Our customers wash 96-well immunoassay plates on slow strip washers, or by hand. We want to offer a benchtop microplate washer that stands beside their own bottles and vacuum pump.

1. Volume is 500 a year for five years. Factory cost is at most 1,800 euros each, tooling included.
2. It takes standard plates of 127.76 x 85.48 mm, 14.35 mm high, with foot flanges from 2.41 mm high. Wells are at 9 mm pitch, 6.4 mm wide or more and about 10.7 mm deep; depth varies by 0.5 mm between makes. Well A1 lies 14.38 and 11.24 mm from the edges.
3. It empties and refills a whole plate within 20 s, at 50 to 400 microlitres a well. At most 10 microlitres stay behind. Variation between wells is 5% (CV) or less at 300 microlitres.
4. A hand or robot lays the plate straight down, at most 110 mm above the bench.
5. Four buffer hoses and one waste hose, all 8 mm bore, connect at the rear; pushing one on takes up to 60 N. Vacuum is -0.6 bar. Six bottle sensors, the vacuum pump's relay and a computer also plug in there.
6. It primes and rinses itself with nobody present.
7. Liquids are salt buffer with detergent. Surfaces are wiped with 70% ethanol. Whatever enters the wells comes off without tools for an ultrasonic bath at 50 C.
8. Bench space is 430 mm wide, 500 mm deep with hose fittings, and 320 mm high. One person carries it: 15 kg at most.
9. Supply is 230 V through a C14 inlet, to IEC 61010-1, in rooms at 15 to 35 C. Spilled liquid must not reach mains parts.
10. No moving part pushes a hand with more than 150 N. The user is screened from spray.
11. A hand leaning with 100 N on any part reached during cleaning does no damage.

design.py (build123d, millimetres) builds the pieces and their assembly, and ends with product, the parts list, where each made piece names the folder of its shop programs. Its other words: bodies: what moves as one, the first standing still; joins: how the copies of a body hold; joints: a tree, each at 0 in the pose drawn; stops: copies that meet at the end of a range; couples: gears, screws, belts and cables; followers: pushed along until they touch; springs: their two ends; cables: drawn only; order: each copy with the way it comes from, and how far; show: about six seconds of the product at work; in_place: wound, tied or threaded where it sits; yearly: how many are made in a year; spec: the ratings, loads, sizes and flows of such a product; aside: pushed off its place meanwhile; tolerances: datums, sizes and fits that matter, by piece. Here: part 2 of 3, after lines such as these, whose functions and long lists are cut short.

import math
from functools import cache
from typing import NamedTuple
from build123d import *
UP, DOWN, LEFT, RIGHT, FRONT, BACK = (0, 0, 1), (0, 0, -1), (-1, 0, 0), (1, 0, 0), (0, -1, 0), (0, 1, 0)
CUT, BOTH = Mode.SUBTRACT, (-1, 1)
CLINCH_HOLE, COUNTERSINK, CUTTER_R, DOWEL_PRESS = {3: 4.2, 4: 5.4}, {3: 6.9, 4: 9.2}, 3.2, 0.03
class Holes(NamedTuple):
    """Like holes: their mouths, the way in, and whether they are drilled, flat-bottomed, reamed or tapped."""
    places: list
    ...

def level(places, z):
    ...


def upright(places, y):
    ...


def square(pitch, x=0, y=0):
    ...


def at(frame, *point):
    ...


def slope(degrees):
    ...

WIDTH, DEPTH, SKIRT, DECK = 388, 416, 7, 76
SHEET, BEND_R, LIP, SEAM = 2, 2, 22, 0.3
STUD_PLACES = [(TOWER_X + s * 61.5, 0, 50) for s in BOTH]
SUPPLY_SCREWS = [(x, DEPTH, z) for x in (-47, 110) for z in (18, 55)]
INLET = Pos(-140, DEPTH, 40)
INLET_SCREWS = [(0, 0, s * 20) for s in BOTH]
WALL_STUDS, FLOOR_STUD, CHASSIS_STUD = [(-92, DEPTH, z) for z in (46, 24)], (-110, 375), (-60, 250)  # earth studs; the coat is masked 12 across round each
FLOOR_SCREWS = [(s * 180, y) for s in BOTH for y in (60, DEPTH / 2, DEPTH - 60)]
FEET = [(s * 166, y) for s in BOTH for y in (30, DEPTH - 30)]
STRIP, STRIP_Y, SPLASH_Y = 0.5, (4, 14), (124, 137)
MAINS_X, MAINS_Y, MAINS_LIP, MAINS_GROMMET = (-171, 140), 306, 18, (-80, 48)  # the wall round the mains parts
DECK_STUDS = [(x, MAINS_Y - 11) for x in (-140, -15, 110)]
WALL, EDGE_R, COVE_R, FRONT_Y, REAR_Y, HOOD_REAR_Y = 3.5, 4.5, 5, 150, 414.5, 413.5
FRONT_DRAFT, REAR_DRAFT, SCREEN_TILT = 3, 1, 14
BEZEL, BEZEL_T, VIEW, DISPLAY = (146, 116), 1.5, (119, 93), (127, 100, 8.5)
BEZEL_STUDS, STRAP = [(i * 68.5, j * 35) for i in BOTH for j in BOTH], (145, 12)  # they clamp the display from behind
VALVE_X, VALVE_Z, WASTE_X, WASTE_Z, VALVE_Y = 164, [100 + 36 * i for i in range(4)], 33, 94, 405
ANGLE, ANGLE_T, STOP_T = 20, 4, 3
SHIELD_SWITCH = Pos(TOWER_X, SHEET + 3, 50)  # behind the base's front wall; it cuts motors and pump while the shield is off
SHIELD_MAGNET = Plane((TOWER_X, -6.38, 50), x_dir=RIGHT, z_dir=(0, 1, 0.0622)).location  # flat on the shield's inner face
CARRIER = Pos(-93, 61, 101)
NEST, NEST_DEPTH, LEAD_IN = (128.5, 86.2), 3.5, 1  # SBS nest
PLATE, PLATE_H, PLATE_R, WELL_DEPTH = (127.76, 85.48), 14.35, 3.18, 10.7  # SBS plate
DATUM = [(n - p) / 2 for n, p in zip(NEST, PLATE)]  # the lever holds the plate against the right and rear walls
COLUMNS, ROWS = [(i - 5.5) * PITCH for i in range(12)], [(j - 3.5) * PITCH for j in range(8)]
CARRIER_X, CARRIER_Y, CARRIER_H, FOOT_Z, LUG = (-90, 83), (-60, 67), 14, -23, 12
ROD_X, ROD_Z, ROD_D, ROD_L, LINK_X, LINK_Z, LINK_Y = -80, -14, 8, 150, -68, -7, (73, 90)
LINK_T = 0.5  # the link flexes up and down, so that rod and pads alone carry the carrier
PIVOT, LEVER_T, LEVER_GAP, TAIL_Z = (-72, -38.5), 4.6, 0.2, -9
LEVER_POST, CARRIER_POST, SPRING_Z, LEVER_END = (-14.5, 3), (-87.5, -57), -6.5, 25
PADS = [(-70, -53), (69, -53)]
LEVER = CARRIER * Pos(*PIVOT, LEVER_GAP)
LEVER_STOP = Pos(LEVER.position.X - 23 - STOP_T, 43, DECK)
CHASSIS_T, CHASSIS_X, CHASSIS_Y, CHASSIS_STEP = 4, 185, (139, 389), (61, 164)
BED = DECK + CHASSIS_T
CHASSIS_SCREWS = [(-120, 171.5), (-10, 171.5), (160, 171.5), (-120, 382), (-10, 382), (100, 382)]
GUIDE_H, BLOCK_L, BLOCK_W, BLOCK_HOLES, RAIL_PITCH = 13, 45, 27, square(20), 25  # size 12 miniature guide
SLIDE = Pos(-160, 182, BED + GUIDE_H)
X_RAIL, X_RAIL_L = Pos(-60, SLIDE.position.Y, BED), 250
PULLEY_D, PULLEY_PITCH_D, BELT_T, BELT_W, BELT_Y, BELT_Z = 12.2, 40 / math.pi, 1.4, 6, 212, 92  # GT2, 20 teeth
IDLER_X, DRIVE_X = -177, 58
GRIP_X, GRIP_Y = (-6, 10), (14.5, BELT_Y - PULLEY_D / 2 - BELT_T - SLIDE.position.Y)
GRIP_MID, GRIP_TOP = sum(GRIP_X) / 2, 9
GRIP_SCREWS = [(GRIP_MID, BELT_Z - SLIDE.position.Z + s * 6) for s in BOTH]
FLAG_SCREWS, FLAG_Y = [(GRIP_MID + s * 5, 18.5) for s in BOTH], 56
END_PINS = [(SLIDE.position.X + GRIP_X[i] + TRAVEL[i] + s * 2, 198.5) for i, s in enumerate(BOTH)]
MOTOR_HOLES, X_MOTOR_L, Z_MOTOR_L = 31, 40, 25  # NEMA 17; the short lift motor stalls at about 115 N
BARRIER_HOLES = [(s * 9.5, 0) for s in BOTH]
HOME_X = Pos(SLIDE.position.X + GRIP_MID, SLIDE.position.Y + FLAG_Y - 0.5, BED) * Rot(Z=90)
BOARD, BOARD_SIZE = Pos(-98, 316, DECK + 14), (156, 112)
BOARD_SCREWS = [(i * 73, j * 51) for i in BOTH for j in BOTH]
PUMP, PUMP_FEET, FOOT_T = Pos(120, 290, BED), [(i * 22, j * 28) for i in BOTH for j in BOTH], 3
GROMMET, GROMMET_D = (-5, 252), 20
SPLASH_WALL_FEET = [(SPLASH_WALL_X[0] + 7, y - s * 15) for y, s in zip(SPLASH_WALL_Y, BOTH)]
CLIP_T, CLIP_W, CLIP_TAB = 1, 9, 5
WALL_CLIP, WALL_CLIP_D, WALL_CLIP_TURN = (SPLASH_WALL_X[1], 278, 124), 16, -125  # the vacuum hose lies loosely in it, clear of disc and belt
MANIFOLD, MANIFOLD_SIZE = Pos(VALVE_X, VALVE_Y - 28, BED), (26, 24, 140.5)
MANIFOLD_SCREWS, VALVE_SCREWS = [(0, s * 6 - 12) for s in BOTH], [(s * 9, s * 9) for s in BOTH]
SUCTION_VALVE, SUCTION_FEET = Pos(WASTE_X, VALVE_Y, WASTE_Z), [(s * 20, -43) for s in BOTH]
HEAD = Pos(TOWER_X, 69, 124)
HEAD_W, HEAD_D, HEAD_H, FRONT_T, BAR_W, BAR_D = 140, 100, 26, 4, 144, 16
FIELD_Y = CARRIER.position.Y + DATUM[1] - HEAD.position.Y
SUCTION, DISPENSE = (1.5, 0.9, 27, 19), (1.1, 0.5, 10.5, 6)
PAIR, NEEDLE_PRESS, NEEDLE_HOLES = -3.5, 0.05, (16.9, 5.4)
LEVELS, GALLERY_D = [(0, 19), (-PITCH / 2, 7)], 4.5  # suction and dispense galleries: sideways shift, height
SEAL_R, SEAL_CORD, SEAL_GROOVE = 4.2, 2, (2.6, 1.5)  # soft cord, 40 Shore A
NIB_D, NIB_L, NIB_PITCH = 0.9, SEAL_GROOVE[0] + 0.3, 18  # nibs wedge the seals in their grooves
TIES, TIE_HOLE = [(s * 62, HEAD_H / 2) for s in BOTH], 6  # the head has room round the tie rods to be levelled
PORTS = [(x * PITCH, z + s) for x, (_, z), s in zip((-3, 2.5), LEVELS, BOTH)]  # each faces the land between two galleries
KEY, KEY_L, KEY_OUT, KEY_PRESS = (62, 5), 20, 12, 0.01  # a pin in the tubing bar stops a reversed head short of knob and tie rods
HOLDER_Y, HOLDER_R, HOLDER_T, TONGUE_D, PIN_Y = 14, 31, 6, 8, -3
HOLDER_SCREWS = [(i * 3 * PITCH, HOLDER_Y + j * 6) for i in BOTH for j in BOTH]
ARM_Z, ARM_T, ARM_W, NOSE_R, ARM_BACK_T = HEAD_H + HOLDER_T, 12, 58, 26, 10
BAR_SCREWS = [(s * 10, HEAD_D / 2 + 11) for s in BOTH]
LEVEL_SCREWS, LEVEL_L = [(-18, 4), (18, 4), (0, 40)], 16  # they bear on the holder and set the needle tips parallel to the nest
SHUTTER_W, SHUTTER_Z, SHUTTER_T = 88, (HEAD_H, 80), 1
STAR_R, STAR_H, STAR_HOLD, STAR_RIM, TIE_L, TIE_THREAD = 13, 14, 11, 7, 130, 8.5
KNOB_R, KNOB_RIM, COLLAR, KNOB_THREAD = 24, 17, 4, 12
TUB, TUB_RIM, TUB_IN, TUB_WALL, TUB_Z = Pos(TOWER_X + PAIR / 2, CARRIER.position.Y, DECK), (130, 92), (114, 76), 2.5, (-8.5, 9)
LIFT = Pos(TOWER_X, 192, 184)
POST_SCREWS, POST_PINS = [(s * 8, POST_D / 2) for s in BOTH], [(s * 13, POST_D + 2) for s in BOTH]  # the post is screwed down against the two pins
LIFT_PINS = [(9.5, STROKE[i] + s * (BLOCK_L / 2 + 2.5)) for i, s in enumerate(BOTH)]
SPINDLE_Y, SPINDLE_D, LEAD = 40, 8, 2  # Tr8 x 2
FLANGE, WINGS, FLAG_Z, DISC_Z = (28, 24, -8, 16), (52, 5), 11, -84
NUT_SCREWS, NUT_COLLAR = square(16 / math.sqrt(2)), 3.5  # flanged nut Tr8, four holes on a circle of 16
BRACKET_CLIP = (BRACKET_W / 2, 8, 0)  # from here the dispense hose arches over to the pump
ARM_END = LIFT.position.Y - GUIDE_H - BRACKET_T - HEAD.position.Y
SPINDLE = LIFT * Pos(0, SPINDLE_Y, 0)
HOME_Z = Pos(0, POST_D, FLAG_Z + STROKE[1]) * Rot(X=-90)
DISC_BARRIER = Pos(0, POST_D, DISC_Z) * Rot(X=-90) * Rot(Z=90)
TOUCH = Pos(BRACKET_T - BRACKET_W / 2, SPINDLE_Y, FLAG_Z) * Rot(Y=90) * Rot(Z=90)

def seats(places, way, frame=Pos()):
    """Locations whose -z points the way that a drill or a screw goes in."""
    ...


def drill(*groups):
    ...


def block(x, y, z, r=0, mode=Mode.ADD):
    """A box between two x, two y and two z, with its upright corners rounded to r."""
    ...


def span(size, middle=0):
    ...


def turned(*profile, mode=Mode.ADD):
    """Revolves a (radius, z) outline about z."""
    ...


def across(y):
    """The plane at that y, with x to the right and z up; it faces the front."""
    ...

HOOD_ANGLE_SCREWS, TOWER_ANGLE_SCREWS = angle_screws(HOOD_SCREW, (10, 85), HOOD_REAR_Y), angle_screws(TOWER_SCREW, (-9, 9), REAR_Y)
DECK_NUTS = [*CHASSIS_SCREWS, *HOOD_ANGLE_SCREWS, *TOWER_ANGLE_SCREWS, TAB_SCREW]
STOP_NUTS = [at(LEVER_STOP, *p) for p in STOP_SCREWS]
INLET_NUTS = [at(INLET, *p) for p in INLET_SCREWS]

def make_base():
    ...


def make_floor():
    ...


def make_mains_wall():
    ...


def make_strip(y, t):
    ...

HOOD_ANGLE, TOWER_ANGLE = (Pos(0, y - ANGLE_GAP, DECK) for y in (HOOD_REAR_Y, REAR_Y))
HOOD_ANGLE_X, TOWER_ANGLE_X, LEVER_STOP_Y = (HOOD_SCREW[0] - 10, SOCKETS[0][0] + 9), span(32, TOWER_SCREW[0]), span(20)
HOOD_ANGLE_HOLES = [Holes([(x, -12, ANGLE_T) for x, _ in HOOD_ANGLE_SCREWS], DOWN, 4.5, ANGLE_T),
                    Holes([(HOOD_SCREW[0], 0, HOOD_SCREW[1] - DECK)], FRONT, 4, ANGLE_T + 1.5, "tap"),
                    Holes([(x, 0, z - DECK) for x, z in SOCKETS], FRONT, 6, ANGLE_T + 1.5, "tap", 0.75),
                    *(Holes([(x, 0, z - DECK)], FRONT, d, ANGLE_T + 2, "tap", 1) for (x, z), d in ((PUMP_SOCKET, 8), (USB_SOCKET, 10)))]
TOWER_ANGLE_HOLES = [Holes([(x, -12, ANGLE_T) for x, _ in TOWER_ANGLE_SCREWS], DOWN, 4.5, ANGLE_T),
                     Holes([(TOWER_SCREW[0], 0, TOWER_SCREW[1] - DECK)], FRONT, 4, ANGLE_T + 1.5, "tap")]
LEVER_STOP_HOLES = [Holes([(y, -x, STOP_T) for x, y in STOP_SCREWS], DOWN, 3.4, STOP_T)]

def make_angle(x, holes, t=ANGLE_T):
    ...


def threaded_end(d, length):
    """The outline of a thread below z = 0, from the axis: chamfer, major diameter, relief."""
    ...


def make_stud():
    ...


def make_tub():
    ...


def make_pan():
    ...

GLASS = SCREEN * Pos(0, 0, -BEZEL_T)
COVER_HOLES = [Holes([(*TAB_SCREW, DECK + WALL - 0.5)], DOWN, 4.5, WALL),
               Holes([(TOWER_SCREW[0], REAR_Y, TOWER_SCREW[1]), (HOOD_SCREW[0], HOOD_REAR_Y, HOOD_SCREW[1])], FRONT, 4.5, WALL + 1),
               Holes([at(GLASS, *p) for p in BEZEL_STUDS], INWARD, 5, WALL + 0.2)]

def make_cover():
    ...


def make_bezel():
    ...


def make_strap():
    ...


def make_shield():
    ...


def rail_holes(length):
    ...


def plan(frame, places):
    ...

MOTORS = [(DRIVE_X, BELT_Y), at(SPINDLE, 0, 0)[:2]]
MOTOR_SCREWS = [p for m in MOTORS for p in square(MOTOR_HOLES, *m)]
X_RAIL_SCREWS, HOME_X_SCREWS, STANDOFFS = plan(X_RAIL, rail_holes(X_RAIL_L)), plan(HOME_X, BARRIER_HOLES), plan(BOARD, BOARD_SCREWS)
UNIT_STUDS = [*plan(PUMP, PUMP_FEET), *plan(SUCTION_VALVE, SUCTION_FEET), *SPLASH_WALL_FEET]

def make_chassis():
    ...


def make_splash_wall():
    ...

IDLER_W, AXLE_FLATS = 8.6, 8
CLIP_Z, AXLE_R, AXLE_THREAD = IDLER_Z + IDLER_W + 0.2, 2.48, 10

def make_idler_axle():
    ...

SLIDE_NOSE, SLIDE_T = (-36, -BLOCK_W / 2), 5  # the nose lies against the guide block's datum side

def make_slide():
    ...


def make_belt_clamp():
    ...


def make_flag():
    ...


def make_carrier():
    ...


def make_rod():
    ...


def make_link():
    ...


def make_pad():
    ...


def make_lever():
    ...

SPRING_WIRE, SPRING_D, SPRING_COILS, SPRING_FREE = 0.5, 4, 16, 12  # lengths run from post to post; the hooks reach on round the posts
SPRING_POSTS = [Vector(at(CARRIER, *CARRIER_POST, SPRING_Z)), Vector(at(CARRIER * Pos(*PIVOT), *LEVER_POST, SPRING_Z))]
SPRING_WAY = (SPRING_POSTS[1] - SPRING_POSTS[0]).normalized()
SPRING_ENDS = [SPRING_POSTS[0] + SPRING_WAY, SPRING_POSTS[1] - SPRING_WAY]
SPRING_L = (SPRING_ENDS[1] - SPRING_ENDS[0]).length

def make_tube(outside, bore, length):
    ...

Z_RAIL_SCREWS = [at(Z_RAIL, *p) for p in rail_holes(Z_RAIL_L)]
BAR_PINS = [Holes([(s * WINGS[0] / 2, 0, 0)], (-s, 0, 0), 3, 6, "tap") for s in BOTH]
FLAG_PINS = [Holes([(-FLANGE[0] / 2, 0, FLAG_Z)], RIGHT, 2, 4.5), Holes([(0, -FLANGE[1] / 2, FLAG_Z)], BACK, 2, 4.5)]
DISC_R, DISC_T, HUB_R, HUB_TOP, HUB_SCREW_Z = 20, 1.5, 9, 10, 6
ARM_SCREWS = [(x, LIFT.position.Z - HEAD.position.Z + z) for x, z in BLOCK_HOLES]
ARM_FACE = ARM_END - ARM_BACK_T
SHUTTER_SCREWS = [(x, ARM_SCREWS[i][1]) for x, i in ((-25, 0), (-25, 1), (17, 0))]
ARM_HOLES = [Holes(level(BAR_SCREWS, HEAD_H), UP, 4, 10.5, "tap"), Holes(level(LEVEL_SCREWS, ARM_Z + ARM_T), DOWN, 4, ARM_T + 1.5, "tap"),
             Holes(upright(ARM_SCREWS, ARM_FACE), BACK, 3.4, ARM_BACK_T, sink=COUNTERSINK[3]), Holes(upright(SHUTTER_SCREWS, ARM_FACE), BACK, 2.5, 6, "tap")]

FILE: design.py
def make_arm():
    nose = HOLDER_Y + 2
    with BuildPart() as arm:
        with BuildSketch(Plane.XY.offset(ARM_Z)):
            with BuildLine():
                rim = CenterArc((0, nose), NOSE_R, 180, 180)
                Polyline(rim @ 1, (ARM_W / 2, HEAD_D / 2), (ARM_W / 2, ARM_END), (-ARM_W / 2, ARM_END), (-ARM_W / 2, HEAD_D / 2), rim @ 0)
            make_face()
            SlotCenterPoint((0, nose - NOSE_R), (0, HOLDER_Y + 1), TONGUE_D + 0.1, mode=CUT)
        extrude(amount=ARM_T)
        block(span(ARM_W), (HEAD_D / 2 + 1, HEAD_D / 2 + BAR_D), (HEAD_H, ARM_Z))
        block(span(ARM_W), (ARM_FACE, ARM_END), (ARM_Z, ARM_SCREWS[1][1] + 6))
        drill(*ARM_HOLES)
    return arm.part


def make_shutter():
    with BuildPart() as shutter:
        with BuildSketch():
            with Locations((0, sum(SHUTTER_Z) / 2)):
                RectangleRounded(SHUTTER_W, SHUTTER_Z[1] - SHUTTER_Z[0], 3)
            with Locations((0, ARM_Z)):
                RectangleRounded(ARM_W + 1, 2 * ARM_T + 1, 0.5, mode=CUT)
            with Locations(*SHUTTER_SCREWS):
                Circle(1.45, mode=CUT)
        extrude(amount=SHUTTER_T)
    return shutter.part


# ---------------------------------------------------------------- wash head

SUCTION_PLACES = [(x, FIELD_Y + y) for x in COLUMNS for y in ROWS]
DISPENSE_PLACES = [(x + PAIR, y) for x, y in SUCTION_PLACES]
GALLERIES = [(x + shift, z) for shift, z in LEVELS for x in COLUMNS]
ROW_L = COLUMNS[-1] - COLUMNS[0]
HEAD_HOLES = [*(Holes(upright(places, s * HEAD_D / 2), (0, -s, 0), d, HEAD_D / 2 + 0.5) for s in BOTH for places, d in ((GALLERIES, GALLERY_D), (TIES, TIE_HOLE))),
              *(Holes(level(places, 0), UP, n[0] - NEEDLE_PRESS, depth) for places, n, depth in zip((SUCTION_PLACES, DISPENSE_PLACES), (SUCTION, DISPENSE), NEEDLE_HOLES)),
              Holes(level(HOLDER_SCREWS, HEAD_H), DOWN, 2.5, 8, "tap"), Holes(upright([KEY], HEAD_D / 2), FRONT, GALLERY_D, KEY_OUT + 1)]


def make_head():
    width, depth = SEAL_GROOVE
    with BuildPart() as head:
        block(span(HEAD_W), span(HEAD_D), (0, HEAD_H))
        for s in BOTH:
            with BuildSketch(across(s * HEAD_D / 2)), Locations(*LEVELS):
                SlotCenterToCenter(ROW_L, 2 * SEAL_R + width)
                SlotCenterToCenter(ROW_L, 2 * SEAL_R - width, mode=CUT)
            extrude(amount=s * depth, mode=CUT)
        drill(*HEAD_HOLES)
    return head.part


def make_seal():
    with BuildPart() as seal:
        with BuildSketch(Plane.YZ), Locations((SEAL_R, 0), (-SEAL_R, 0)):
            Circle(SEAL_CORD / 2)
        extrude(amount=ROW_L / 2, both=True)
        for s in BOTH:
            with BuildSketch(Plane.YZ.offset(s * ROW_L / 2)), Locations((-s * SEAL_R, 0)):
                Circle(SEAL_CORD / 2)
            revolve(axis=Axis((s * ROW_L / 2, 0, 0), UP), revolution_arc=180)
        with GridLocations(NIB_PITCH, 2 * SEAL_R, 6, 2):
            Cylinder(NIB_D / 2, NIB_L, rotation=(90, 0, 0))
    return seal.part


def make_front_plate():
    with BuildPart() as plate:
        with BuildSketch():
            with Locations((0, HEAD_H / 2)):
                RectangleRounded(HEAD_W, HEAD_H, 1.5)
            with Locations(*TIES):
                Circle(2.75, mode=CUT)
        extrude(amount=FRONT_T)
    return plate.part


BAR_FRONT, BAR_REAR, HEADER_DEPTH = HEAD_D / 2, HEAD_D / 2 + BAR_D, 6
INSERT_D, INSERT_L = 6.4, 9.5  # the tie rods draw the inserts' flanges onto the bar's rear face
BAR_HOLES = [Holes(upright(PORTS, BAR_REAR), FRONT, 10, 9.5, "tap", 1), Holes(upright(TIES, BAR_FRONT), BACK, 5.5, 7),
             Holes(upright([KEY], BAR_FRONT), BACK, 3 - KEY_PRESS, KEY_L - KEY_OUT, "ream"),
             Holes(upright(TIES, BAR_REAR), FRONT, INSERT_D, INSERT_L + 0.5, "flat"), Holes(level(BAR_SCREWS, 0), UP, 4.5, HEAD_H), Holes(level(BAR_SCREWS, 0), UP, 7.5, 4.5, "flat")]


def make_tubing_bar():
    with BuildPart() as bar:
        block(span(BAR_W), (BAR_FRONT, BAR_REAR), (0, HEAD_H))
        with BuildSketch(across(BAR_FRONT)), Locations(*LEVELS):  # headers that join the galleries
            SlotCenterToCenter(ROW_L, GALLERY_D + 0.5)
        extrude(amount=-HEADER_DEPTH, mode=CUT)
        drill(*BAR_HOLES)
    return bar.part


HOLDER_HOLES = [Holes(level(HOLDER_SCREWS, ARM_Z), DOWN, 2.9, HOLDER_T), Holes(level(HOLDER_SCREWS, ARM_Z), DOWN, 4.8, 2.8, "flat"),
                Holes([(0, PIN_Y, ARM_Z)], DOWN, TONGUE_D - DOWEL_PRESS, HOLDER_T + 1, "ream"), Holes([(0, HOLDER_Y, ARM_Z + 10)], DOWN, 5, HOLDER_T + 12, "tap")]


def make_holder():
    with BuildPart() as holder:
        for z, r, h in ((HEAD_H, HOLDER_R, HOLDER_T), (ARM_Z, TONGUE_D / 2, 10)):
            with BuildSketch(Plane.XY.offset(z)), Locations((0, HOLDER_Y)):
                Circle(r)
            extrude(amount=h)
        drill(*HOLDER_HOLES)
    return holder.part


TIE_TIP, TIE_THREAD_L = STAR_HOLD - TIE_L, 12
TIE_OUTLINE = [*threaded_end(5, -TIE_TIP)[:3], (2.5, STAR_HOLD), (0, STAR_HOLD)]


def make_tie_rod():
    with BuildPart() as rod:
        turned(*TIE_OUTLINE)
    return rod.part


def star(z, r):
    """Three lobes, r to their tips."""
    with BuildSketch(Plane.XY.offset(z)) as outline:
        Circle(r)
        with PolarLocations(19.5, 3):
            Circle(22 - r, mode=CUT)
        fillet(outline.vertices(), r - 10)
    return outline.sketch


@cache
def star_knob_shape():
    """The knob's outside, and the room round its hub."""
    with BuildPart() as outside:
        loft([star(STAR_RIM, STAR_R), star(STAR_H, STAR_R - 0.2)], ruled=True)
        fillet(outside.edges().group_by(Axis.Z)[-1], 2)
        turned((0, 0), (5.2, 0), (5.5, STAR_HOLD), (0, STAR_HOLD))
    with BuildPart() as hollow:
        loft([star(STAR_RIM, STAR_R - 2), star(STAR_HOLD, STAR_R - 2.1)], ruled=True)
        turned((0, 0), (5.2, 0), (5.5, STAR_HOLD), (0, STAR_HOLD), mode=CUT)
    return outside.part, hollow.part


def make_star_knob():
    with BuildPart() as knob:
        add(star_knob_shape()[0])
        add([star_knob_shape()[1], make_tie_rod()], mode=CUT)
    return knob.part


SHANK_R, SHANK_TOP = 3.5, 24.5
KNOB_STUD_OUTLINE = [*threaded_end(5, KNOB_THREAD), (7, 0), (7, COLLAR), (SHANK_R, COLLAR), (SHANK_R, SHANK_TOP), (0, SHANK_TOP)]


def make_knob_stud():
    with BuildPart() as stud:
        turned(*KNOB_STUD_OUTLINE)
    return stud.part


@cache
def clamp_knob_shape():
    """The mushroom's outside, and the room under its cap."""
    with BuildPart() as outside:
        with BuildSketch(Plane.XZ):
            with BuildLine():
                dome = RadiusArc((KNOB_R - 0.06, KNOB_RIM + 3.5), (9, 28), -32)
                Polyline(dome @ 1, (8.6, 27.5), (0, 27.5), (0, COLLAR), (6.5, COLLAR), (6.8, KNOB_RIM), (KNOB_R, KNOB_RIM), dome @ 0)
            make_face()
        revolve()
    with BuildPart() as hollow:
        with BuildSketch(Plane.XZ):
            with BuildLine():
                dome = RadiusArc((KNOB_R - 2.8, KNOB_RIM + 2), (7, 25), -29)
                Polyline(dome @ 1, (6.8, KNOB_RIM), (KNOB_R - 2.7, KNOB_RIM), dome @ 0)
            make_face()
        revolve()
    return outside.part, hollow.part


def make_clamp_knob():
    with BuildPart() as knob:
        add(clamp_knob_shape()[0])
        add([clamp_knob_shape()[1], make_knob_stud()], mode=CUT)
    return knob.part


# ---------------------------------------------------------------- liquid side and board

MANIFOLD_Y = -10
VALVE_PORTS = [(0, z - BED) for z in VALVE_Z]
VALVE_BOLTS = [(x, z + dz) for _, z in VALVE_PORTS for x, dz in VALVE_SCREWS]
MANIFOLD_TOP = (0, MANIFOLD_Y, MANIFOLD_SIZE[2])
OUTLET = (-MANIFOLD_SIZE[0] / 2, MANIFOLD_Y, VALVE_PORTS[0][1])  # at the bore's foot, so that it empties and the top inlet's rinse sweeps all of it
MANIFOLD_BORE = Holes([MANIFOLD_TOP], DOWN, 4, MANIFOLD_TOP[2] - OUTLET[2] + 1)
MANIFOLD_HOLES = [Holes([MANIFOLD_TOP], DOWN, 10, 9.5, "tap", 1), Holes(upright(VALVE_PORTS, 0), FRONT, 4.5, -MANIFOLD_Y),
                  Holes(upright(VALVE_PORTS, 0), FRONT, 10.2, 1.2, "flat"), Holes(upright(VALVE_BOLTS, 0), FRONT, 3.4, MANIFOLD_SIZE[1]),
                  Holes([OUTLET], RIGHT, 10, 10, "tap", 1), Holes(level(MANIFOLD_SCREWS, 0), UP, 4, 9.5, "tap")]


def make_manifold():
    with BuildPart() as manifold:
        block(span(MANIFOLD_SIZE[0]), (-MANIFOLD_SIZE[1], 0), (0, MANIFOLD_TOP[2]))
        drill(*MANIFOLD_HOLES, MANIFOLD_BORE)
    return manifold.part


BOARD_T, PLUG_PITCH = 1.6, 2.5
PLUGS = {"supply": (71, -41), "transport motor": (71, -28), "lift motor": (71, -11), "pump": (71, 3), "suction valve": (71, 18), "usb": (-70, 18), "vacuum pump": (-70, -8),
         **{f"inlet valve {i + 1}": (58 - 12 * i, 50) for i in range(4)}, "level sockets": (-50, 50), "display": (-12, 50), "pressure": (71, 30),
         **{name: (44 - 15 * i, -50) for i, name in enumerate(("lift home", "disc", "touch", "transport home", "shield switch"))}}  # pin 1 of each header


def pin(plug, number):
    """A header's pin on the board: those at the right edge run to the rear, the others to the right."""
    (x, y), step = PLUGS[plug], (number - 1) * PLUG_PITCH
    return (x, y + step) if x > 70 else (x + step, y)


def make_board():
    with BuildPart() as board:
        block(span(BOARD_SIZE[0]), span(BOARD_SIZE[1]), (0, BOARD_T))
        drill(Holes(level(BOARD_SCREWS, BOARD_T), DOWN, 3.2, BOARD_T))
    return board.part


# ---------------------------------------------------------------- bought parts

SCREW_HEADS = {"ISO4762": {2.5: (4.5, 2.5), 3: (5.5, 3), 4: (7, 4), 5: (8.5, 5)}, "ISO7380": {2.5: (4.7, 1.4), 3: (5.7, 1.65), 4: (7.6, 2.2)}, "ISO7045": {2: (4, 1.6), 3: (5.6, 2.4), 4: (8, 3.1)}}
SCREWS = {"Floor screw": ("ISO7380", 4, 8), "Chassis screw": ("ISO10642", 4, 10), "Angle screw": ("ISO7380", 4, 10), "Tab screw": ("ISO7380", 4, 8),
          "Stop screw": ("ISO7380", 3, 8), "Supply screw": ("ISO7045", 4, 6), "Cover screw": ("ISO7045", 4, 8), "Inlet screw": ("ISO7045", 3, 8),
          "Motor screw": ("ISO7380", 3, 8), "Transport rail screw": ("ISO4762", 3, 8), "Lift rail screw": ("ISO4762", 3, 8), "Post screw": ("ISO4762", 5, 14),
          "Home barrier screw": ("ISO7045", 3, 6), "Post barrier screw": ("ISO7045", 3, 6), "Touch barrier screw": ("ISO4762", 3, 6), "Slide screw": ("ISO4762", 3, 8),
          "Clamp screw": ("ISO4762", 3, 8), "Flag screw": ("ISO7045", 3, 6), "Link screw": ("ISO7045", 3, 5), "Rod screw": ("ISO7380", 4, 20),
          "Lever post": ("ISO7045", 2, 16), "Carrier post": ("ISO7045", 2, 12), "Arm screw": ("ISO10642", 3, 16), "Bar screw": ("ISO4762", 4, 30), "Nut screw": ("ISO4762", 3, 8),
          "Holder screw": ("ISO4762", 2.5, 10), "Valve screw": ("ISO4762", 3, 30), "Foot screw": ("ISO10642", 4, 12), "Shutter screw": ("ISO7380", 2.5, 6), "Board screw": ("ISO7045", 3, 6),
          "Clip screw": ("ISO7045", 3, 6)}


@cache
def make_screw(standard, d, length):
    across_head, high = SCREW_HEADS[standard][d]
    r, crown = across_head / 2, {"ISO4762": 0.1, "ISO7380": 0.8, "ISO7045": 0.55}[standard] * high
    with BuildPart() as screw:
        turned((0, -length), (0.4 * d, -length), (d / 2, 0.12 * d - length), (d / 2, 0), (r, 0), (r, high - crown), (r - 0.35 * crown, high - 0.35 * crown), (r - crown, high), (0, high))
        with BuildSketch(Plane.XY.offset(high)):
            if standard == "ISO7045":
                Rectangle(d, d / 4)
                Rectangle(d / 4, d)
            else:
                RegularPolygon(0.36 * d, 6)
        extrude(amount=-high / 2, mode=CUT)
    return screw.part


SUNK_HEAD = 2.24  # ISO 10642, in diameters
SUNK = {d: (mouth - SUNK_HEAD * d) / 2 for d, mouth in COUNTERSINK.items()}  # the head's top under the face


def make_socket_screw(d, length, head=1):
    """A set screw, or with a head a countersunk one."""
    r = head * d / 2
    with BuildPart() as screw:
        turned((0, -length), (0.4 * d, -length), (d / 2, 0.12 * d - length), *([(d / 2, d / 2 - r)] if head > 1 else []), (r, 0), (0, 0))
        hexagon(d / 2, (-d / 2, 0), CUT)
    return screw.part


def make_turned(*profile):
    with BuildPart() as part:
        turned(*profile)
    return part.part


def make_dowel(d, length):
    c = d / 10
    return make_turned((0, 0), (d / 2 - c, 0), (d / 2, c), (d / 2, length - c), (d / 2 - c, length), (0, length))


def make_clinch(d):
    r, h = {3: (3.15, 1.5), 4: (3.95, 2)}[d]
    return make_turned((d / 2, -0.9), (CLINCH_HOLE[d] / 2, -0.9), (CLINCH_HOLE[d] / 2, 0), (r, 0), (r, h), (d / 2, h))


def make_blind_nut():
    shank = CLINCH_HOLE[4] / 2
    return make_turned((2, -0.9), (shank, -0.9), (shank, 0), (3.2, 0), (3.2, 9), (0, 9), (0, 7.5), (2, 7.5))


def make_clinch_stud(length):
    return make_turned((0, 0), (2, 0), (2, length), (0, length))


def make_grommet(t):
    r = GROMMET_D / 2
    return make_turned((r - 3, -2), (r + 0.8, -2), (r + 0.8, 0), (r, 0), (r, t), (r + 2, t), (r + 2, t + 2), (r - 3, t + 2))


def make_socket(d):
    r = d / 2
    return make_turned((0, -10), (r, -10), (r, 0), (r + 2, 0), (r + 2, 2), (r + 1.2, 2), (r + 1.2, 9), (r - 0.5, 9), (r - 0.5, 1), (0, 1))


def hexagon(flats, z, mode=Mode.ADD, turn=30):
    with BuildSketch(Plane.XY.offset(z[0])) as outline:
        RegularPolygon(flats / 2, 6, major_radius=False, rotation=turn)
    extrude(outline.sketch, z[1] - z[0], mode=mode)


def make_nut(d):
    flats, high = {2: (4, 2.2), 3: (5.5, 4), 4: (7, 5), 5: (8, 4.7)}[d]
    with BuildPart() as nut:
        hexagon(flats, (0, high))
        Hole(d / 2)
    return nut.part


def make_clip():
    with BuildPart() as clip:
        turned((2, 0), (4.5, 0), (4.5, 0.7), (2, 0.7))
        block((0, 5), span(3.3), (0, 1), mode=CUT)
    return clip.part


def make_shoulder_screw():  # DIN 923
    top = LEVER_T + 2 * LEVER_GAP
    with BuildPart() as pivot:
        turned((0, -4.5), (1.5, -4.5), (1.5, 0), (2, 0), (2, top), (3.5, top), (3.5, top + 1.3), (3, top + 1.8), (0, top + 1.8))
        block(span(8), span(0.8), (top + 0.9, top + 2), mode=CUT)
    return pivot.part


def rail_section(x, play, mode):
    block(x, span(12 + play), (0, 4.5 + play), mode=mode)
    block(x, span(10 + play), (0, 8), mode=mode)
    block(x, span(12 + play), (6.5 - play, 8 + play), mode=mode)


def make_rail(length):
    with BuildPart() as rail:
        rail_section(span(length), 0, Mode.ADD)
        drill(*(Holes(level(rail_holes(length), 8), DOWN, d, depth) for d, depth in ((3.5, 8), (6, 4.5))))
    return rail.part


BLOCK_THREADS = Holes(level(BLOCK_HOLES, GUIDE_H), DOWN, 3, 3.5, "tap")


def make_guide_block():
    with BuildPart() as guide:
        block(span(BLOCK_L), span(BLOCK_W), (3, GUIDE_H))
        rail_section(span(BLOCK_L), 0.04, CUT)
        drill(BLOCK_THREADS)
    return guide.part


MOTOR_THREADS = Holes(level(square(MOTOR_HOLES), 0), DOWN, 3, 5, "tap")


def make_motor(shaft_d, length):  # NEMA 17
    with BuildPart() as motor:
        block(span(42), span(42), (-length, 0), 4)
        block(span(14), (21, 27), (2 - length, 10 - length))
        turned((0, 0), (11, 0), (11, 2), (0, 2))
        drill(MOTOR_THREADS, Holes([(0, 0, 2)], DOWN, shaft_d + 0.04, length - 8))
    return motor.part


def make_spindle_nut():
    with BuildPart() as nut:
        turned((SPINDLE_D / 2, -5), (5.1, -5), (5.1, -NUT_COLLAR), (11, -NUT_COLLAR), (11, 0), (5.1, 0), (5.1, 10), (SPINDLE_D / 2, 10))
        drill(Holes(level(NUT_SCREWS, 0), DOWN, 3.5, NUT_COLLAR))
    return nut.part


def make_motor_shaft():
    with BuildPart() as shaft:
        turned((0, -30), (2.5, -30), (2.5, 24), (0, 24))
        block((2, 3), span(5), (5, 24), mode=CUT)
    return shaft.part


PULLEY_THREAD = Holes([(8, 0, -7.2)], LEFT, 3, 6, "tap")


def make_pulley():
    r, w = PULLEY_D / 2, BELT_W / 2 + 0.5
    with BuildPart() as pulley:
        turned((2.5, -11), (8, -11), (8, -w), (r, -w), (r, w), (8, w), (8, 5), (2.5, 5))
        drill(PULLEY_THREAD)
    return pulley.part


def make_idler():
    r, w = PULLEY_D / 2, BELT_W / 2 + 0.3
    return make_turned((2.5, -IDLER_W / 2), (9, -IDLER_W / 2), (9, -w), (r, -w), (r, w), (9, w), (9, IDLER_W / 2), (2.5, IDLER_W / 2))


def make_belt():
    with BuildPart() as belt:
        with BuildSketch():
            SlotCenterToCenter(DRIVE_X - IDLER_X, PULLEY_D + 2 * BELT_T)
            SlotCenterToCenter(DRIVE_X - IDLER_X, PULLEY_D, mode=CUT)
        extrude(amount=BELT_W / 2, both=True)
    return belt.part


def make_barrier():
    with BuildPart() as barrier:
        block(span(24.5), span(6.3), (0, 2.5))
        for s in BOTH:
            block(span(4.4, s * 3.75), span(6.3), (2.5, 10.8))
        drill(Holes(level(BARRIER_HOLES, 2.5), DOWN, 3.3, 2.5))
    return barrier.part


NUT_H, BARB_L, GLAND_H = 5, 30, 1.15
NIPPLE = [(0, NUT_H), (4, NUT_H), *(p for z in (12, 18, 24) for p in ((4, z), (4.75, z))), (3.7, BARB_L), (0, BARB_L)]  # crests 1.19 x the hose's 8 mm bore
HOSE_D, VACUUM_HOSE_D, CLAMP_Z = 11, 13, (6.5, 11.5)


def fitting(flats):
    """A spigot M10 x 1 under a hexagon, whose groove holds an O-ring 10 x 1.5 and whose rim seats on the port."""
    turned((0, -8), (5, -8), (5, 0), (0, 0))
    hexagon(flats, (0, NUT_H))
    turned((5, 0), (7, 0), (7, GLAND_H), (5, GLAND_H), mode=CUT)


def make_barb():
    with BuildPart() as barb:
        fitting(16)
        turned(*NIPPLE)
        Hole(3)
    return barb.part


def make_plug():
    with BuildPart() as plug:
        fitting(16)
    return plug.part


def make_hose_clamp(hose_d):
    r = hose_d / 2 - 0.2
    with BuildPart() as clamp:
        turned((0, CLAMP_Z[0]), (r + 0.6, CLAMP_Z[0]), (r + 0.6, CLAMP_Z[1]), (0, CLAMP_Z[1]))
        block((0, r + 3), span(4), CLAMP_Z, 1)
        Hole(r)
    return clamp.part


def clip_eye(d):
    """The middle of a P-clip's eye, whose axis runs along y; the origin lies under its screw."""
    return d / 2 + CLIP_T + CLIP_TAB, 0, d / 2 + CLIP_T


def make_hose_clip(d):
    x, _, z = clip_eye(d)
    with BuildPart() as clip:
        block((-CLIP_TAB, x), span(CLIP_W), (0, 2 * CLIP_T))
        with Locations((x, 0, z)):
            Cylinder(z, CLIP_W, rotation=(90, 0, 0))
            Cylinder(d / 2, CLIP_W, rotation=(90, 0, 0), mode=CUT)
        drill(Holes([(0, 0, 0)], UP, 3.4, 2 * CLIP_T))
    return clip.part


VALVE_THREADS = [Holes([(0, 0, 0)], FRONT, 10, 9, "tap", 1), Holes(upright(VALVE_SCREWS, -28), BACK, 3, 7, "tap")]
SUCTION_THREADS = [VALVE_THREADS[0], Holes([(0, -50, 0)], BACK, 10, 9, "tap", 1), Holes([(14, -25, 0)], LEFT, 10, 9, "tap", 1)]


def make_inlet_valve():
    with BuildPart() as valve:
        block(span(26), (-28, 0), span(35), 1.5)
        block((-45, -13), (-26, -2), span(28), 3)
        drill(*VALVE_THREADS, Holes([(0, 0, 0)], FRONT, 6, 28))
    return valve.part


def make_suction_valve():
    with BuildPart() as valve:
        block(span(28), (-50, 0), (BED - WASTE_Z, 14), 1.5)
        block(span(26), (-42, -12), (14, 50), 4)
        block(span(50), (-50, -36), (BED - WASTE_Z, BED - WASTE_Z + FOOT_T), 1.5)
        drill(*SUCTION_THREADS, Holes([(0, 0, 0)], FRONT, 6, 50), Holes([(14, -25, 0)], LEFT, 3, 14), Holes(level(SUCTION_FEET, BED - WASTE_Z), UP, 4.5, FOOT_T))
    return valve.part


def make_sensor():
    with BuildPart() as sensor:
        fitting(17)
        turned((0, NUT_H), (8, NUT_H), (8, 28), (0, 28))
    return sensor.part


PUMP_H = 50

PUMP_PORTS = level([(44, 12), (36, -12)], PUMP_H - NUT_H)  # outlet, inlet


def make_pump():
    nipple = make_turned(*NIPPLE)
    with BuildPart() as pump:
        block(span(62), span(68), (0, FOOT_T), 3)
        block((-15, 25), span(36), (FOOT_T, 30))
        block((25, 55), span(46), (FOOT_T, PUMP_H), 4)
        with Locations((-15, 0, 27)):
            Cylinder(20, 80, rotation=(0, 90, 0))
        with Locations(*PUMP_PORTS):
            add(nipple)
        drill(Holes(level(PUMP_FEET, FOOT_T), DOWN, 4.5, FOOT_T), Holes([(x, y, z + BARB_L) for x, y, z in PUMP_PORTS], DOWN, 6, BARB_L + 5))
    return pump.part


SUPPLY = Pos(31.5, DEPTH - SHEET, 36.5)
SUPPLY_THREADS = Holes(upright([at(SUPPLY.inverse(), *p) for p in SUPPLY_SCREWS], 0), FRONT, 4, 6, "tap")


def make_supply():
    with BuildPart() as supply:
        block(span(199), (-98, 0), span(50))
        block((-100, -85), (-92, -20), (-5, 25), mode=CUT)  # terminal step
        drill(SUPPLY_THREADS)
    return supply.part


# The switch's click: a sprung plunger in the rocker's stem rides over a ridge and throws the stem against either wall of its chamber
ROCKER_PIVOT, THROW, STEM_W, STEM_L = Pos(-16, 1, 0), 20, 5, 13.5
PLUNGER_D, PLUNGER_L, RIDGE_FLANK = 3, 8, 15
SNAP_WIRE, SNAP_RATE, SNAP_FREE, SNAP_L = 0.4, 1.44, 10, 7.5  # the plunger's spring: ten active coils, closed ends
ROCKER, STEM = INLET * ROCKER_PIVOT, Rot(X=90 - THROW / 2)
PLUNGER = ROCKER * STEM * Pos(0, 0, SNAP_L)
RIDGE_DEPTH = ((SNAP_L + PLUNGER_L - PLUNGER_D / 2) * math.cos(math.radians(RIDGE_FLANK + THROW / 2)) + PLUNGER_D / 2) / math.cos(math.radians(RIDGE_FLANK))


def make_inlet():  # IEC C14
    with BuildPart() as inlet:
        block(span(52), (0, 3), span(48))
        block(span(47.4), (-28, 0), span(27.4))
        block((3, 22), (-14, 3), span(24), mode=CUT)
        for x, z in ((14.5, -7), (14.5, 7), (10.5, 0)):
            block(span(4, x), (-14, 0 if z else 2), span(2, z))
        block((-8, 0), (3, 4), span(22))  # fuse drawer
        block(span(10.4, ROCKER_PIVOT.position.X), (-5, 3), span(17), mode=CUT)
        wall = at(STEM, 0, STEM_W / 2, STEM_L)[2]
        foot = RIDGE_DEPTH + wall * slope(RIDGE_FLANK)
        with BuildSketch(Plane(ROCKER_PIVOT * Plane.YZ.location)):  # the stem's chamber, with the ridge for its floor
            Polygon((0, wall), (-foot, wall), (-RIDGE_DEPTH, 0), (-foot, -wall), (0, -wall), align=None)
        extrude(amount=STEM_W / 2 + 0.3, both=True, mode=CUT)
        drill(Holes(upright(INLET_SCREWS, 3), FRONT, 3.4, 3), Holes([(-22.5, 1, 0)], RIGHT, 2.1, 13))
    return inlet.part


def make_rocker():
    with BuildPart() as rocker:
        with BuildSketch(Plane.YZ):
            Polygon((-2, -7), (3, -7), (3.5, 0), (6, 7), (-2, 7), align=None)
        extrude(amount=5, both=True)
        Cylinder(1, 12.6, rotation=(0, 90, 0))
        with BuildSketch(Plane(STEM)):
            Rectangle(STEM_W, STEM_W)
        extrude(amount=STEM_L)
        with BuildSketch(Plane(STEM)):
            Circle(PLUNGER_D / 2 + 0.1)
        extrude(amount=STEM_L, mode=CUT)
    return rocker.part


def make_plunger():
    with BuildPart() as plunger:
        Cylinder(PLUNGER_D / 2, PLUNGER_L - PLUNGER_D / 2, align=(Align.CENTER, Align.CENTER, Align.MIN))
        with Locations((0, 0, PLUNGER_L - PLUNGER_D / 2)):
            Sphere(PLUNGER_D / 2)
    return plunger.part


def make_display():  # its body behind the bezel
    with BuildPart() as display:
        block(span(DISPLAY[0]), span(DISPLAY[1]), (-DISPLAY[2], 0), 2.5)
    return display.part


WELL_D, FLANGE_H = 6.6, 6.1


def make_plate():
    with BuildPart() as plate:
        block(span(PLATE[0]), span(PLATE[1]), (0, FLANGE_H), PLATE_R)
        with BuildSketch(Plane.XY.offset(FLANGE_H)) as top:
            Rectangle(PLATE[0] - 3.5, PLATE[1] - 3.5)
            chamfer(top.vertices().group_by(Axis.X)[0].sort_by(Axis.Y)[-1], 5)
        extrude(amount=PLATE_H - FLANGE_H - 1)
        block(span(PLATE[0] - 7), span(PLATE[1] - 7), (0, FLANGE_H), 3, CUT)
        drill(Holes([(x, y, PLATE_H) for x in COLUMNS for y in ROWS], DOWN, WELL_D + 1.4, PLATE_H))
    return plate.part


def make_well_strip():
    with BuildPart() as strip:
        block(span(6), span(PLATE[1] - 5), (PLATE_H - 1, PLATE_H), 2)
        with BuildSketch(Plane.XY.offset(PLATE_H)), Locations(*[(0, y) for y in ROWS]):
            Circle(WELL_D / 2 + 0.65)
        extrude(amount=-WELL_DEPTH - 1)
        drill(Holes([(0, y, PLATE_H) for y in ROWS], DOWN, WELL_D, WELL_DEPTH))
    return strip.part


# ---------------------------------------------------------------- where the copies stand

INSIDE = DECK - SHEET
NEST_FLOOR = CARRIER * Pos(*DATUM, -NEST_DEPTH)
SPINDLE_FOOT, SPINDLE_TOP = DECK - Z_MOTOR_L + 10, 228
VALVES = [Pos(VALVE_X, VALVE_Y, z) for z in VALVE_Z]
STARS = seats(upright(TIES, -HEAD_D / 2 - FRONT_T), BACK, HEAD)
FITTINGS = {"Inlet barb": [p for v in VALVES for p in seats([(0, 0, 0)], FRONT, v)], "Waste barb": seats([(0, 0, 0)], FRONT, SUCTION_VALVE),
            "Line barb": [*seats([(0, -50, 0)], BACK, SUCTION_VALVE), *seats([OUTLET], RIGHT, MANIFOLD)],
            "Pressure sensor": seats(SUCTION_THREADS[2].places, LEFT, SUCTION_VALVE), "Bar barb": seats(upright(PORTS, BAR_REAR), FRONT, HEAD),
            "Manifold plug": seats([MANIFOLD_TOP], DOWN, MANIFOLD)}
TAG_T, WASHER_T, STRAP_Z = 0.8, 0.5, -DISPLAY[2] - SHEET
EARTHS = list(zip([*seats(WALL_STUDS, BACK), *seats(level([FLOOR_STUD], SKIRT - SHEET), DOWN), *seats(level([CHASSIS_STUD], BED), UP)],
                  (SHEET, SHEET, SHEET, CHASSIS_T), (1, 3, 1, 1)))  # stud, its sheet and its tags: the mains earth has a stud to itself
CLIPS = [seats([BRACKET_CLIP], LEFT, LIFT)[0], seats([WALL_CLIP], LEFT)[0] * Rot(Z=WALL_CLIP_TURN)]
PLACES = {
    "Deck nut": seats(level(DECK_NUTS, INSIDE), UP),
    "Stop nut": seats(level(STOP_NUTS, INSIDE), UP),
    "Lip nut": seats(level(FLOOR_SCREWS, SKIRT + SHEET), DOWN),
    "Inlet nut": seats(upright(INLET_NUTS, DEPTH - SHEET), BACK),
    "Deck stud": seats(level(DECK_STUDS, DECK), UP),
    "Wall nut": seats(level(DECK_STUDS, INSIDE - SHEET), UP),
    "Unit stud": seats(level(UNIT_STUDS, DECK), DOWN),
    "Unit nut": [Pos(*p, BED + (SHEET if p in SPLASH_WALL_FEET else FOOT_T)) for p in UNIT_STUDS],
    "Bezel stud": seats(level(BEZEL_STUDS, 0), UP, GLASS),
    "Display spacer": seats(level(BEZEL_STUDS, -WALL), UP, GLASS),
    "Display strap": [GLASS * Pos(0, y, STRAP_Z) for x, y in BEZEL_STUDS if x > 0],
    "Display nut": seats(level(BEZEL_STUDS, STRAP_Z), UP, GLASS),
    "Floor screw": seats(level(FLOOR_SCREWS, SKIRT - SHEET), UP),
    "Foot": seats(level(FEET, SKIRT - SHEET), DOWN),
    "Stud": seats(STUD_PLACES, BACK),
    "Stud nut": seats(upright(STUD_PLACES, SHEET), FRONT),
    "Supply screw": seats(SUPPLY_SCREWS, FRONT),
    "Inlet screw": seats(upright(INLET_SCREWS, 3), FRONT, INLET),
    "Chassis screw": seats(level(CHASSIS_SCREWS, BED - SUNK[4]), DOWN),
    "Angle screw": seats(level([*HOOD_ANGLE_SCREWS, *TOWER_ANGLE_SCREWS], DECK + ANGLE_T), DOWN),
    "Stop screw": seats(level(STOP_NUTS, DECK + STOP_T), DOWN),
    "Tab screw": seats(COVER_HOLES[0].places, DOWN),
    "Cover screw": seats([(x, y - (z - 4 - DECK) * slope(REAR_DRAFT), z) for x, y, z in COVER_HOLES[1].places], FRONT),
    "Socket": seats(HOOD_ANGLE_HOLES[2].places, FRONT, HOOD_ANGLE),
    "Pump socket": seats(HOOD_ANGLE_HOLES[3].places, FRONT, HOOD_ANGLE),
    "USB socket": seats(HOOD_ANGLE_HOLES[4].places, FRONT, HOOD_ANGLE),
    "Motor screw": seats(level(MOTOR_SCREWS, BED), DOWN),
    "Transport rail screw": seats(level(X_RAIL_SCREWS, BED + 3.5), DOWN),
    "End pin": seats(level(END_PINS, DECK), DOWN),
    "Barrier": [HOME_X, LIFT * HOME_Z, LIFT * DISC_BARRIER, LIFT * TOUCH],
    "Home barrier screw": seats(level(BARRIER_HOLES, 2.5), DOWN, HOME_X),
    "Post barrier screw": [p for f in (HOME_Z, DISC_BARRIER) for p in seats(level(BARRIER_HOLES, 2.5), DOWN, LIFT * f)],
    "Touch barrier screw": seats(level(BARRIER_HOLES, 2.5), DOWN, LIFT * TOUCH),
    "Slide screw": seats(level(BLOCK_HOLES, SLIDE_T), DOWN, SLIDE),
    "Clamp screw": seats(upright(GRIP_SCREWS, GRIP_Y[1] + BELT_T + SHEET), FRONT, SLIDE),
    "Flag screw": seats(level(FLAG_SCREWS, GRIP_TOP + 1), DOWN, SLIDE),
    "Link screw": seats([(LINK_X, y, LINK_Z + LINK_T) for y in LINK_Y], DOWN, CARRIER),
    "Rod screw": seats([(ROD_X, CARRIER_Y[0] - 0.8, ROD_Z)], BACK, CARRIER),
    "Glide pad": seats(level(PADS, FOOT_Z), DOWN, CARRIER),
    "Lever post": seats([(*LEVER_POST, LEVER_T)], DOWN, LEVER),
    "Carrier post": seats([(*CARRIER_POST, 0)], DOWN, CARRIER),
    "Spring nut": [Pos(post) * Rot(X=180) * Pos(0, 0, SPRING_D / 2 + 0.1) for post in SPRING_POSTS],
    "Well strip": seats([(x, 0, 0) for x in COLUMNS], DOWN, NEST_FLOOR),
    "Post screw": seats(level(plan(LIFT, POST_SCREWS), DECK), UP),
    "Post pin": seats(level(plan(LIFT, POST_PINS), DECK), DOWN),
    "Lift rail screw": seats(upright(Z_RAIL_SCREWS, -3.5), BACK, LIFT),
    "Lift pin": seats(upright(LIFT_PINS, 12), BACK, LIFT),
    "Nut screw": seats(level(NUT_SCREWS, FLANGE[2] - NUT_COLLAR), UP, SPINDLE),
    "Lifting bar": [p for g in BAR_PINS for p in seats(g.places, g.way, SPINDLE)],
    "Flag pin": [p * Pos(0, 0, -g.depth) for g in FLAG_PINS for p in seats(g.places, g.way, SPINDLE)],
    "Set screw": [*seats([(7, 0, -7.2)], LEFT, Pos(DRIVE_X, BELT_Y, BELT_Z)), *seats([(HUB_R, 0, DISC_Z + HUB_SCREW_Z)], LEFT, SPINDLE)],
    "Arm screw": seats(upright(ARM_SCREWS, ARM_FACE + SUNK[3]), BACK, HEAD),
    "Shutter screw": seats(upright(SHUTTER_SCREWS, ARM_FACE - SHUTTER_T), BACK, HEAD),
    "Levelling screw": seats(level(LEVEL_SCREWS, ARM_Z + LEVEL_L), DOWN, HEAD),
    "Key pin": seats(upright([KEY], BAR_FRONT - KEY_OUT), FRONT, HEAD),
    "Bar screw": seats(level(BAR_SCREWS, 4.5), UP, HEAD),
    "Insert": seats(upright(TIES, BAR_REAR), FRONT, HEAD),
    "Suction needle": seats(level(SUCTION_PLACES, -SUCTION[3]), DOWN, HEAD),
    "Dispense needle": seats(level(DISPENSE_PLACES, -DISPENSE[3]), DOWN, HEAD),
    "Seal": [p for s in BOTH for p in seats(upright(LEVELS, s * (HEAD_D / 2 - SEAL_GROOVE[1] + SEAL_CORD / 2)), BACK, HEAD)],
    "Holder screw": seats(level(HOLDER_SCREWS, ARM_Z - 2.8), DOWN, HEAD),
    "Tie rod": STARS,
    "Star knob": [p * Rot(Z=a) for p, a in zip(STARS, (60, 0))],
    "Inlet valve": VALVES,
    "Valve O-ring": seats(upright(VALVE_PORTS, -0.45), BACK, MANIFOLD),
    "Valve screw": seats(upright(VALVE_BOLTS, -MANIFOLD_SIZE[1]), BACK, MANIFOLD),
    "Foot screw": seats(level(plan(MANIFOLD, MANIFOLD_SCREWS), DECK + SUNK[4]), UP),
    **FITTINGS,
    "Sealing ring": [port * Pos(0, 0, GLAND_H / 2) for ports in FITTINGS.values() for port in ports],
    "Hose clamp": [PUMP * Pos(PUMP_PORTS[0]), FITTINGS["Bar barb"][1]],
    "Vacuum clamp": [FITTINGS["Bar barb"][0], *FITTINGS["Line barb"], PUMP * Pos(PUMP_PORTS[1])],
    "Clip screw": [clip * Pos(0, 0, 2 * CLIP_T) for clip in CLIPS],
    "Earth stud": [stud for stud, _, _ in EARTHS],
    "Earth washer": [stud * Pos(0, 0, t) for stud, t, _ in EARTHS],
    "Earth terminal": [stud * Pos(0, 0, t + WASHER_T + i * TAG_T) for stud, t, tags in EARTHS for i in range(tags)],
    "Earth nut": [stud * Pos(0, 0, t + WASHER_T + tags * TAG_T) for stud, t, tags in EARTHS],
    "Standoff": seats(level(STANDOFFS, DECK), DOWN),
    "Board screw": seats(level(BOARD_SCREWS, BOARD_T), DOWN, BOARD),
}


def copies(name, shape=None):
    if not shape:
        standard, d, length = SCREWS[name]
        shape = make_socket_screw(d, length, SUNK_HEAD) if standard == "ISO10642" else make_screw(standard, d, length)
    return [place * shape for place in PLACES[name]]


if __name__ == "__main__":
    guide_block = make_guide_block()
    assembly = Compound(children=[
        Pos() * make_base(),  # Base-1
        Pos(0, 0, SKIRT - SHEET) * make_floor(),  # Floor-1
        Pos(0, sum(STRIP_Y) / 2, DECK) * make_strip(STRIP_Y, STRIP),  # Glide strip-1
        Pos(0, sum(SPLASH_Y) / 2, DECK) * make_strip(SPLASH_Y, SHEET),  # Splash rail-1
        HOOD_ANGLE * make_angle(HOOD_ANGLE_X, HOOD_ANGLE_HOLES),  # Socket angle-1
        TOWER_ANGLE * make_angle(TOWER_ANGLE_X, TOWER_ANGLE_HOLES),  # Cover angle-1
        LEVER_STOP * Rot(Z=90) * make_angle(LEVER_STOP_Y, LEVER_STOP_HOLES, STOP_T),  # Lever stop-1
        TUB * make_tub(),  # Prime tub-1
        TUB * Pos(0, 0, -SHEET) * make_pan(),  # Drip pan-1
        Pos() * make_mains_wall(),  # Mains wall-1
        seats(upright([MAINS_GROMMET], MAINS_Y), BACK)[0] * make_grommet(SHEET),  # Wall grommet-1
        *copies("Deck stud", make_clinch_stud(12)),  # Deck stud
        *copies("Wall nut", make_nut(4)),  # Wall nut
        Pos() * make_cover(),  # Cover-1
        GLASS * make_bezel(),  # Bezel-1
        GLASS * make_display(),  # Touchscreen-1
        *copies("Bezel stud", make_turned((0, 0), (2.25, 0), (2.25, 0.8), (1.5, 0.8), (1.5, 16), (0, 16))),  # Bezel stud
        *copies("Display spacer", make_tube(7, 3.2, DISPLAY[2] - WALL)),  # Display spacer
        *copies("Display strap", make_strap()),  # Display strap
        *copies("Display nut", make_nut(3)),  # Display nut
        Pos() * make_shield(),  # Mist shield-1
        SHIELD_MAGNET * Cylinder(4, 3, align=(Align.CENTER, Align.CENTER, Align.MIN)),  # Shield magnet-1
        SHIELD_SWITCH * Box(24, 6, 14),  # Shield switch-1
        *copies("Stud", make_stud()),  # Stud
        *copies("Stud nut", make_nut(5)),  # Stud nut
        *copies("Deck nut", make_blind_nut()),  # Deck nut
        *copies("Stop nut", make_clinch(3)),  # Stop nut
        *copies("Lip nut", make_clinch(4)),  # Lip nut
        *copies("Inlet nut", make_clinch(3)),  # Inlet nut
        *copies("Foot", make_turned((0, -5), (8.4, -5), (10, 0), (0, 0))),  # Foot
        *copies("Socket", make_socket(6)),  # Socket
        *copies("Pump socket", make_socket(8)),  # Pump socket
        *copies("USB socket", make_socket(10)),  # USB socket
        SUPPLY * make_supply(),  # Power supply-1
        INLET * make_inlet(),  # Mains inlet-1
        ROCKER * make_rocker(),  # Mains switch-1
        ROCKER * STEM * make_tube(PLUNGER_D, PLUNGER_D - 2 * SNAP_WIRE, SNAP_L),  # Switch spring-1
        PLUNGER * make_plunger(),  # Switch plunger-1
        *copies("Earth stud", make_clinch_stud(12)),  # Earth stud
        *copies("Earth washer", make_tube(8, 4.3, WASHER_T)),  # Earth washer
        *copies("Earth terminal", make_tube(9, 4.3, TAG_T)),  # Earth terminal
        *copies("Earth nut", make_nut(4)),  # Earth nut
        Pos() * make_chassis(),  # Chassis-1
        Pos(*GROMMET, DECK) * make_grommet(CHASSIS_T),  # Grommet-1
        Pos() * make_splash_wall(),  # Splash wall-1
        *copies("Unit stud", make_clinch_stud(15)),  # Unit stud
        *copies("Unit nut", make_nut(4)),  # Unit nut
        X_RAIL * make_rail(X_RAIL_L),  # Transport rail-1
        SLIDE * Pos(0, 0, -GUIDE_H) * guide_block,  # Transport block-1
        Pos(*MOTORS[0], DECK) * make_motor(5, X_MOTOR_L),  # Transport motor-1
        Pos(*MOTORS[0], DECK) * make_motor_shaft(),  # Motor shaft-1
        Pos(DRIVE_X, BELT_Y, BELT_Z) * make_pulley(),  # Drive pulley-1
        Pos(IDLER_X, BELT_Y, BED) * make_idler_axle(),  # Idler axle-1
        Pos(IDLER_X, BELT_Y, DECK) * Rot(X=180) * make_nut(4),  # Idler nut-1
        Pos(IDLER_X, BELT_Y, BELT_Z) * make_idler(),  # Idler-1
        Pos(IDLER_X, BELT_Y, BED + CLIP_Z + 0.02) * make_clip(),  # Idler clip-1
        Pos((DRIVE_X + IDLER_X) / 2, BELT_Y, BELT_Z) * make_belt(),  # Belt-1
        *copies("End pin", make_dowel(4, 14)),  # End pin
        *copies("Barrier", make_barrier()),  # Barrier
        SLIDE * make_slide(),  # Slide-1
        seats([(GRIP_MID, GRIP_Y[1] + BELT_T, BELT_Z - SLIDE.position.Z)], FRONT, SLIDE)[0] * make_belt_clamp(),  # Belt clamp-1
        SLIDE * make_flag(),  # Home flag-1
        CARRIER * make_carrier(),  # Carrier-1
        CARRIER * Pos(ROD_X, CARRIER_Y[0] + LUG, ROD_Z) * Rot(X=-90) * make_rod(),  # Carrier rod-1
        CARRIER * Pos(ROD_X, CARRIER_Y[0], ROD_Z) * Rot(X=90) * make_tube(9, 4.3, 0.8),  # Rod washer-1
        CARRIER * Pos(LINK_X, 0, LINK_Z) * make_link(),  # Link-1
        *copies("Glide pad", make_pad()),  # Glide pad
        LEVER * make_lever(),  # Centring lever-1
        CARRIER * Pos(*PIVOT) * make_shoulder_screw(),  # Lever pivot-1
        Plane(SPRING_ENDS[0], z_dir=SPRING_WAY).location * make_tube(SPRING_D, SPRING_D - 2 * SPRING_WIRE, SPRING_L),  # Lever spring-1
        *copies("Spring nut", make_nut(2)),  # Spring nut
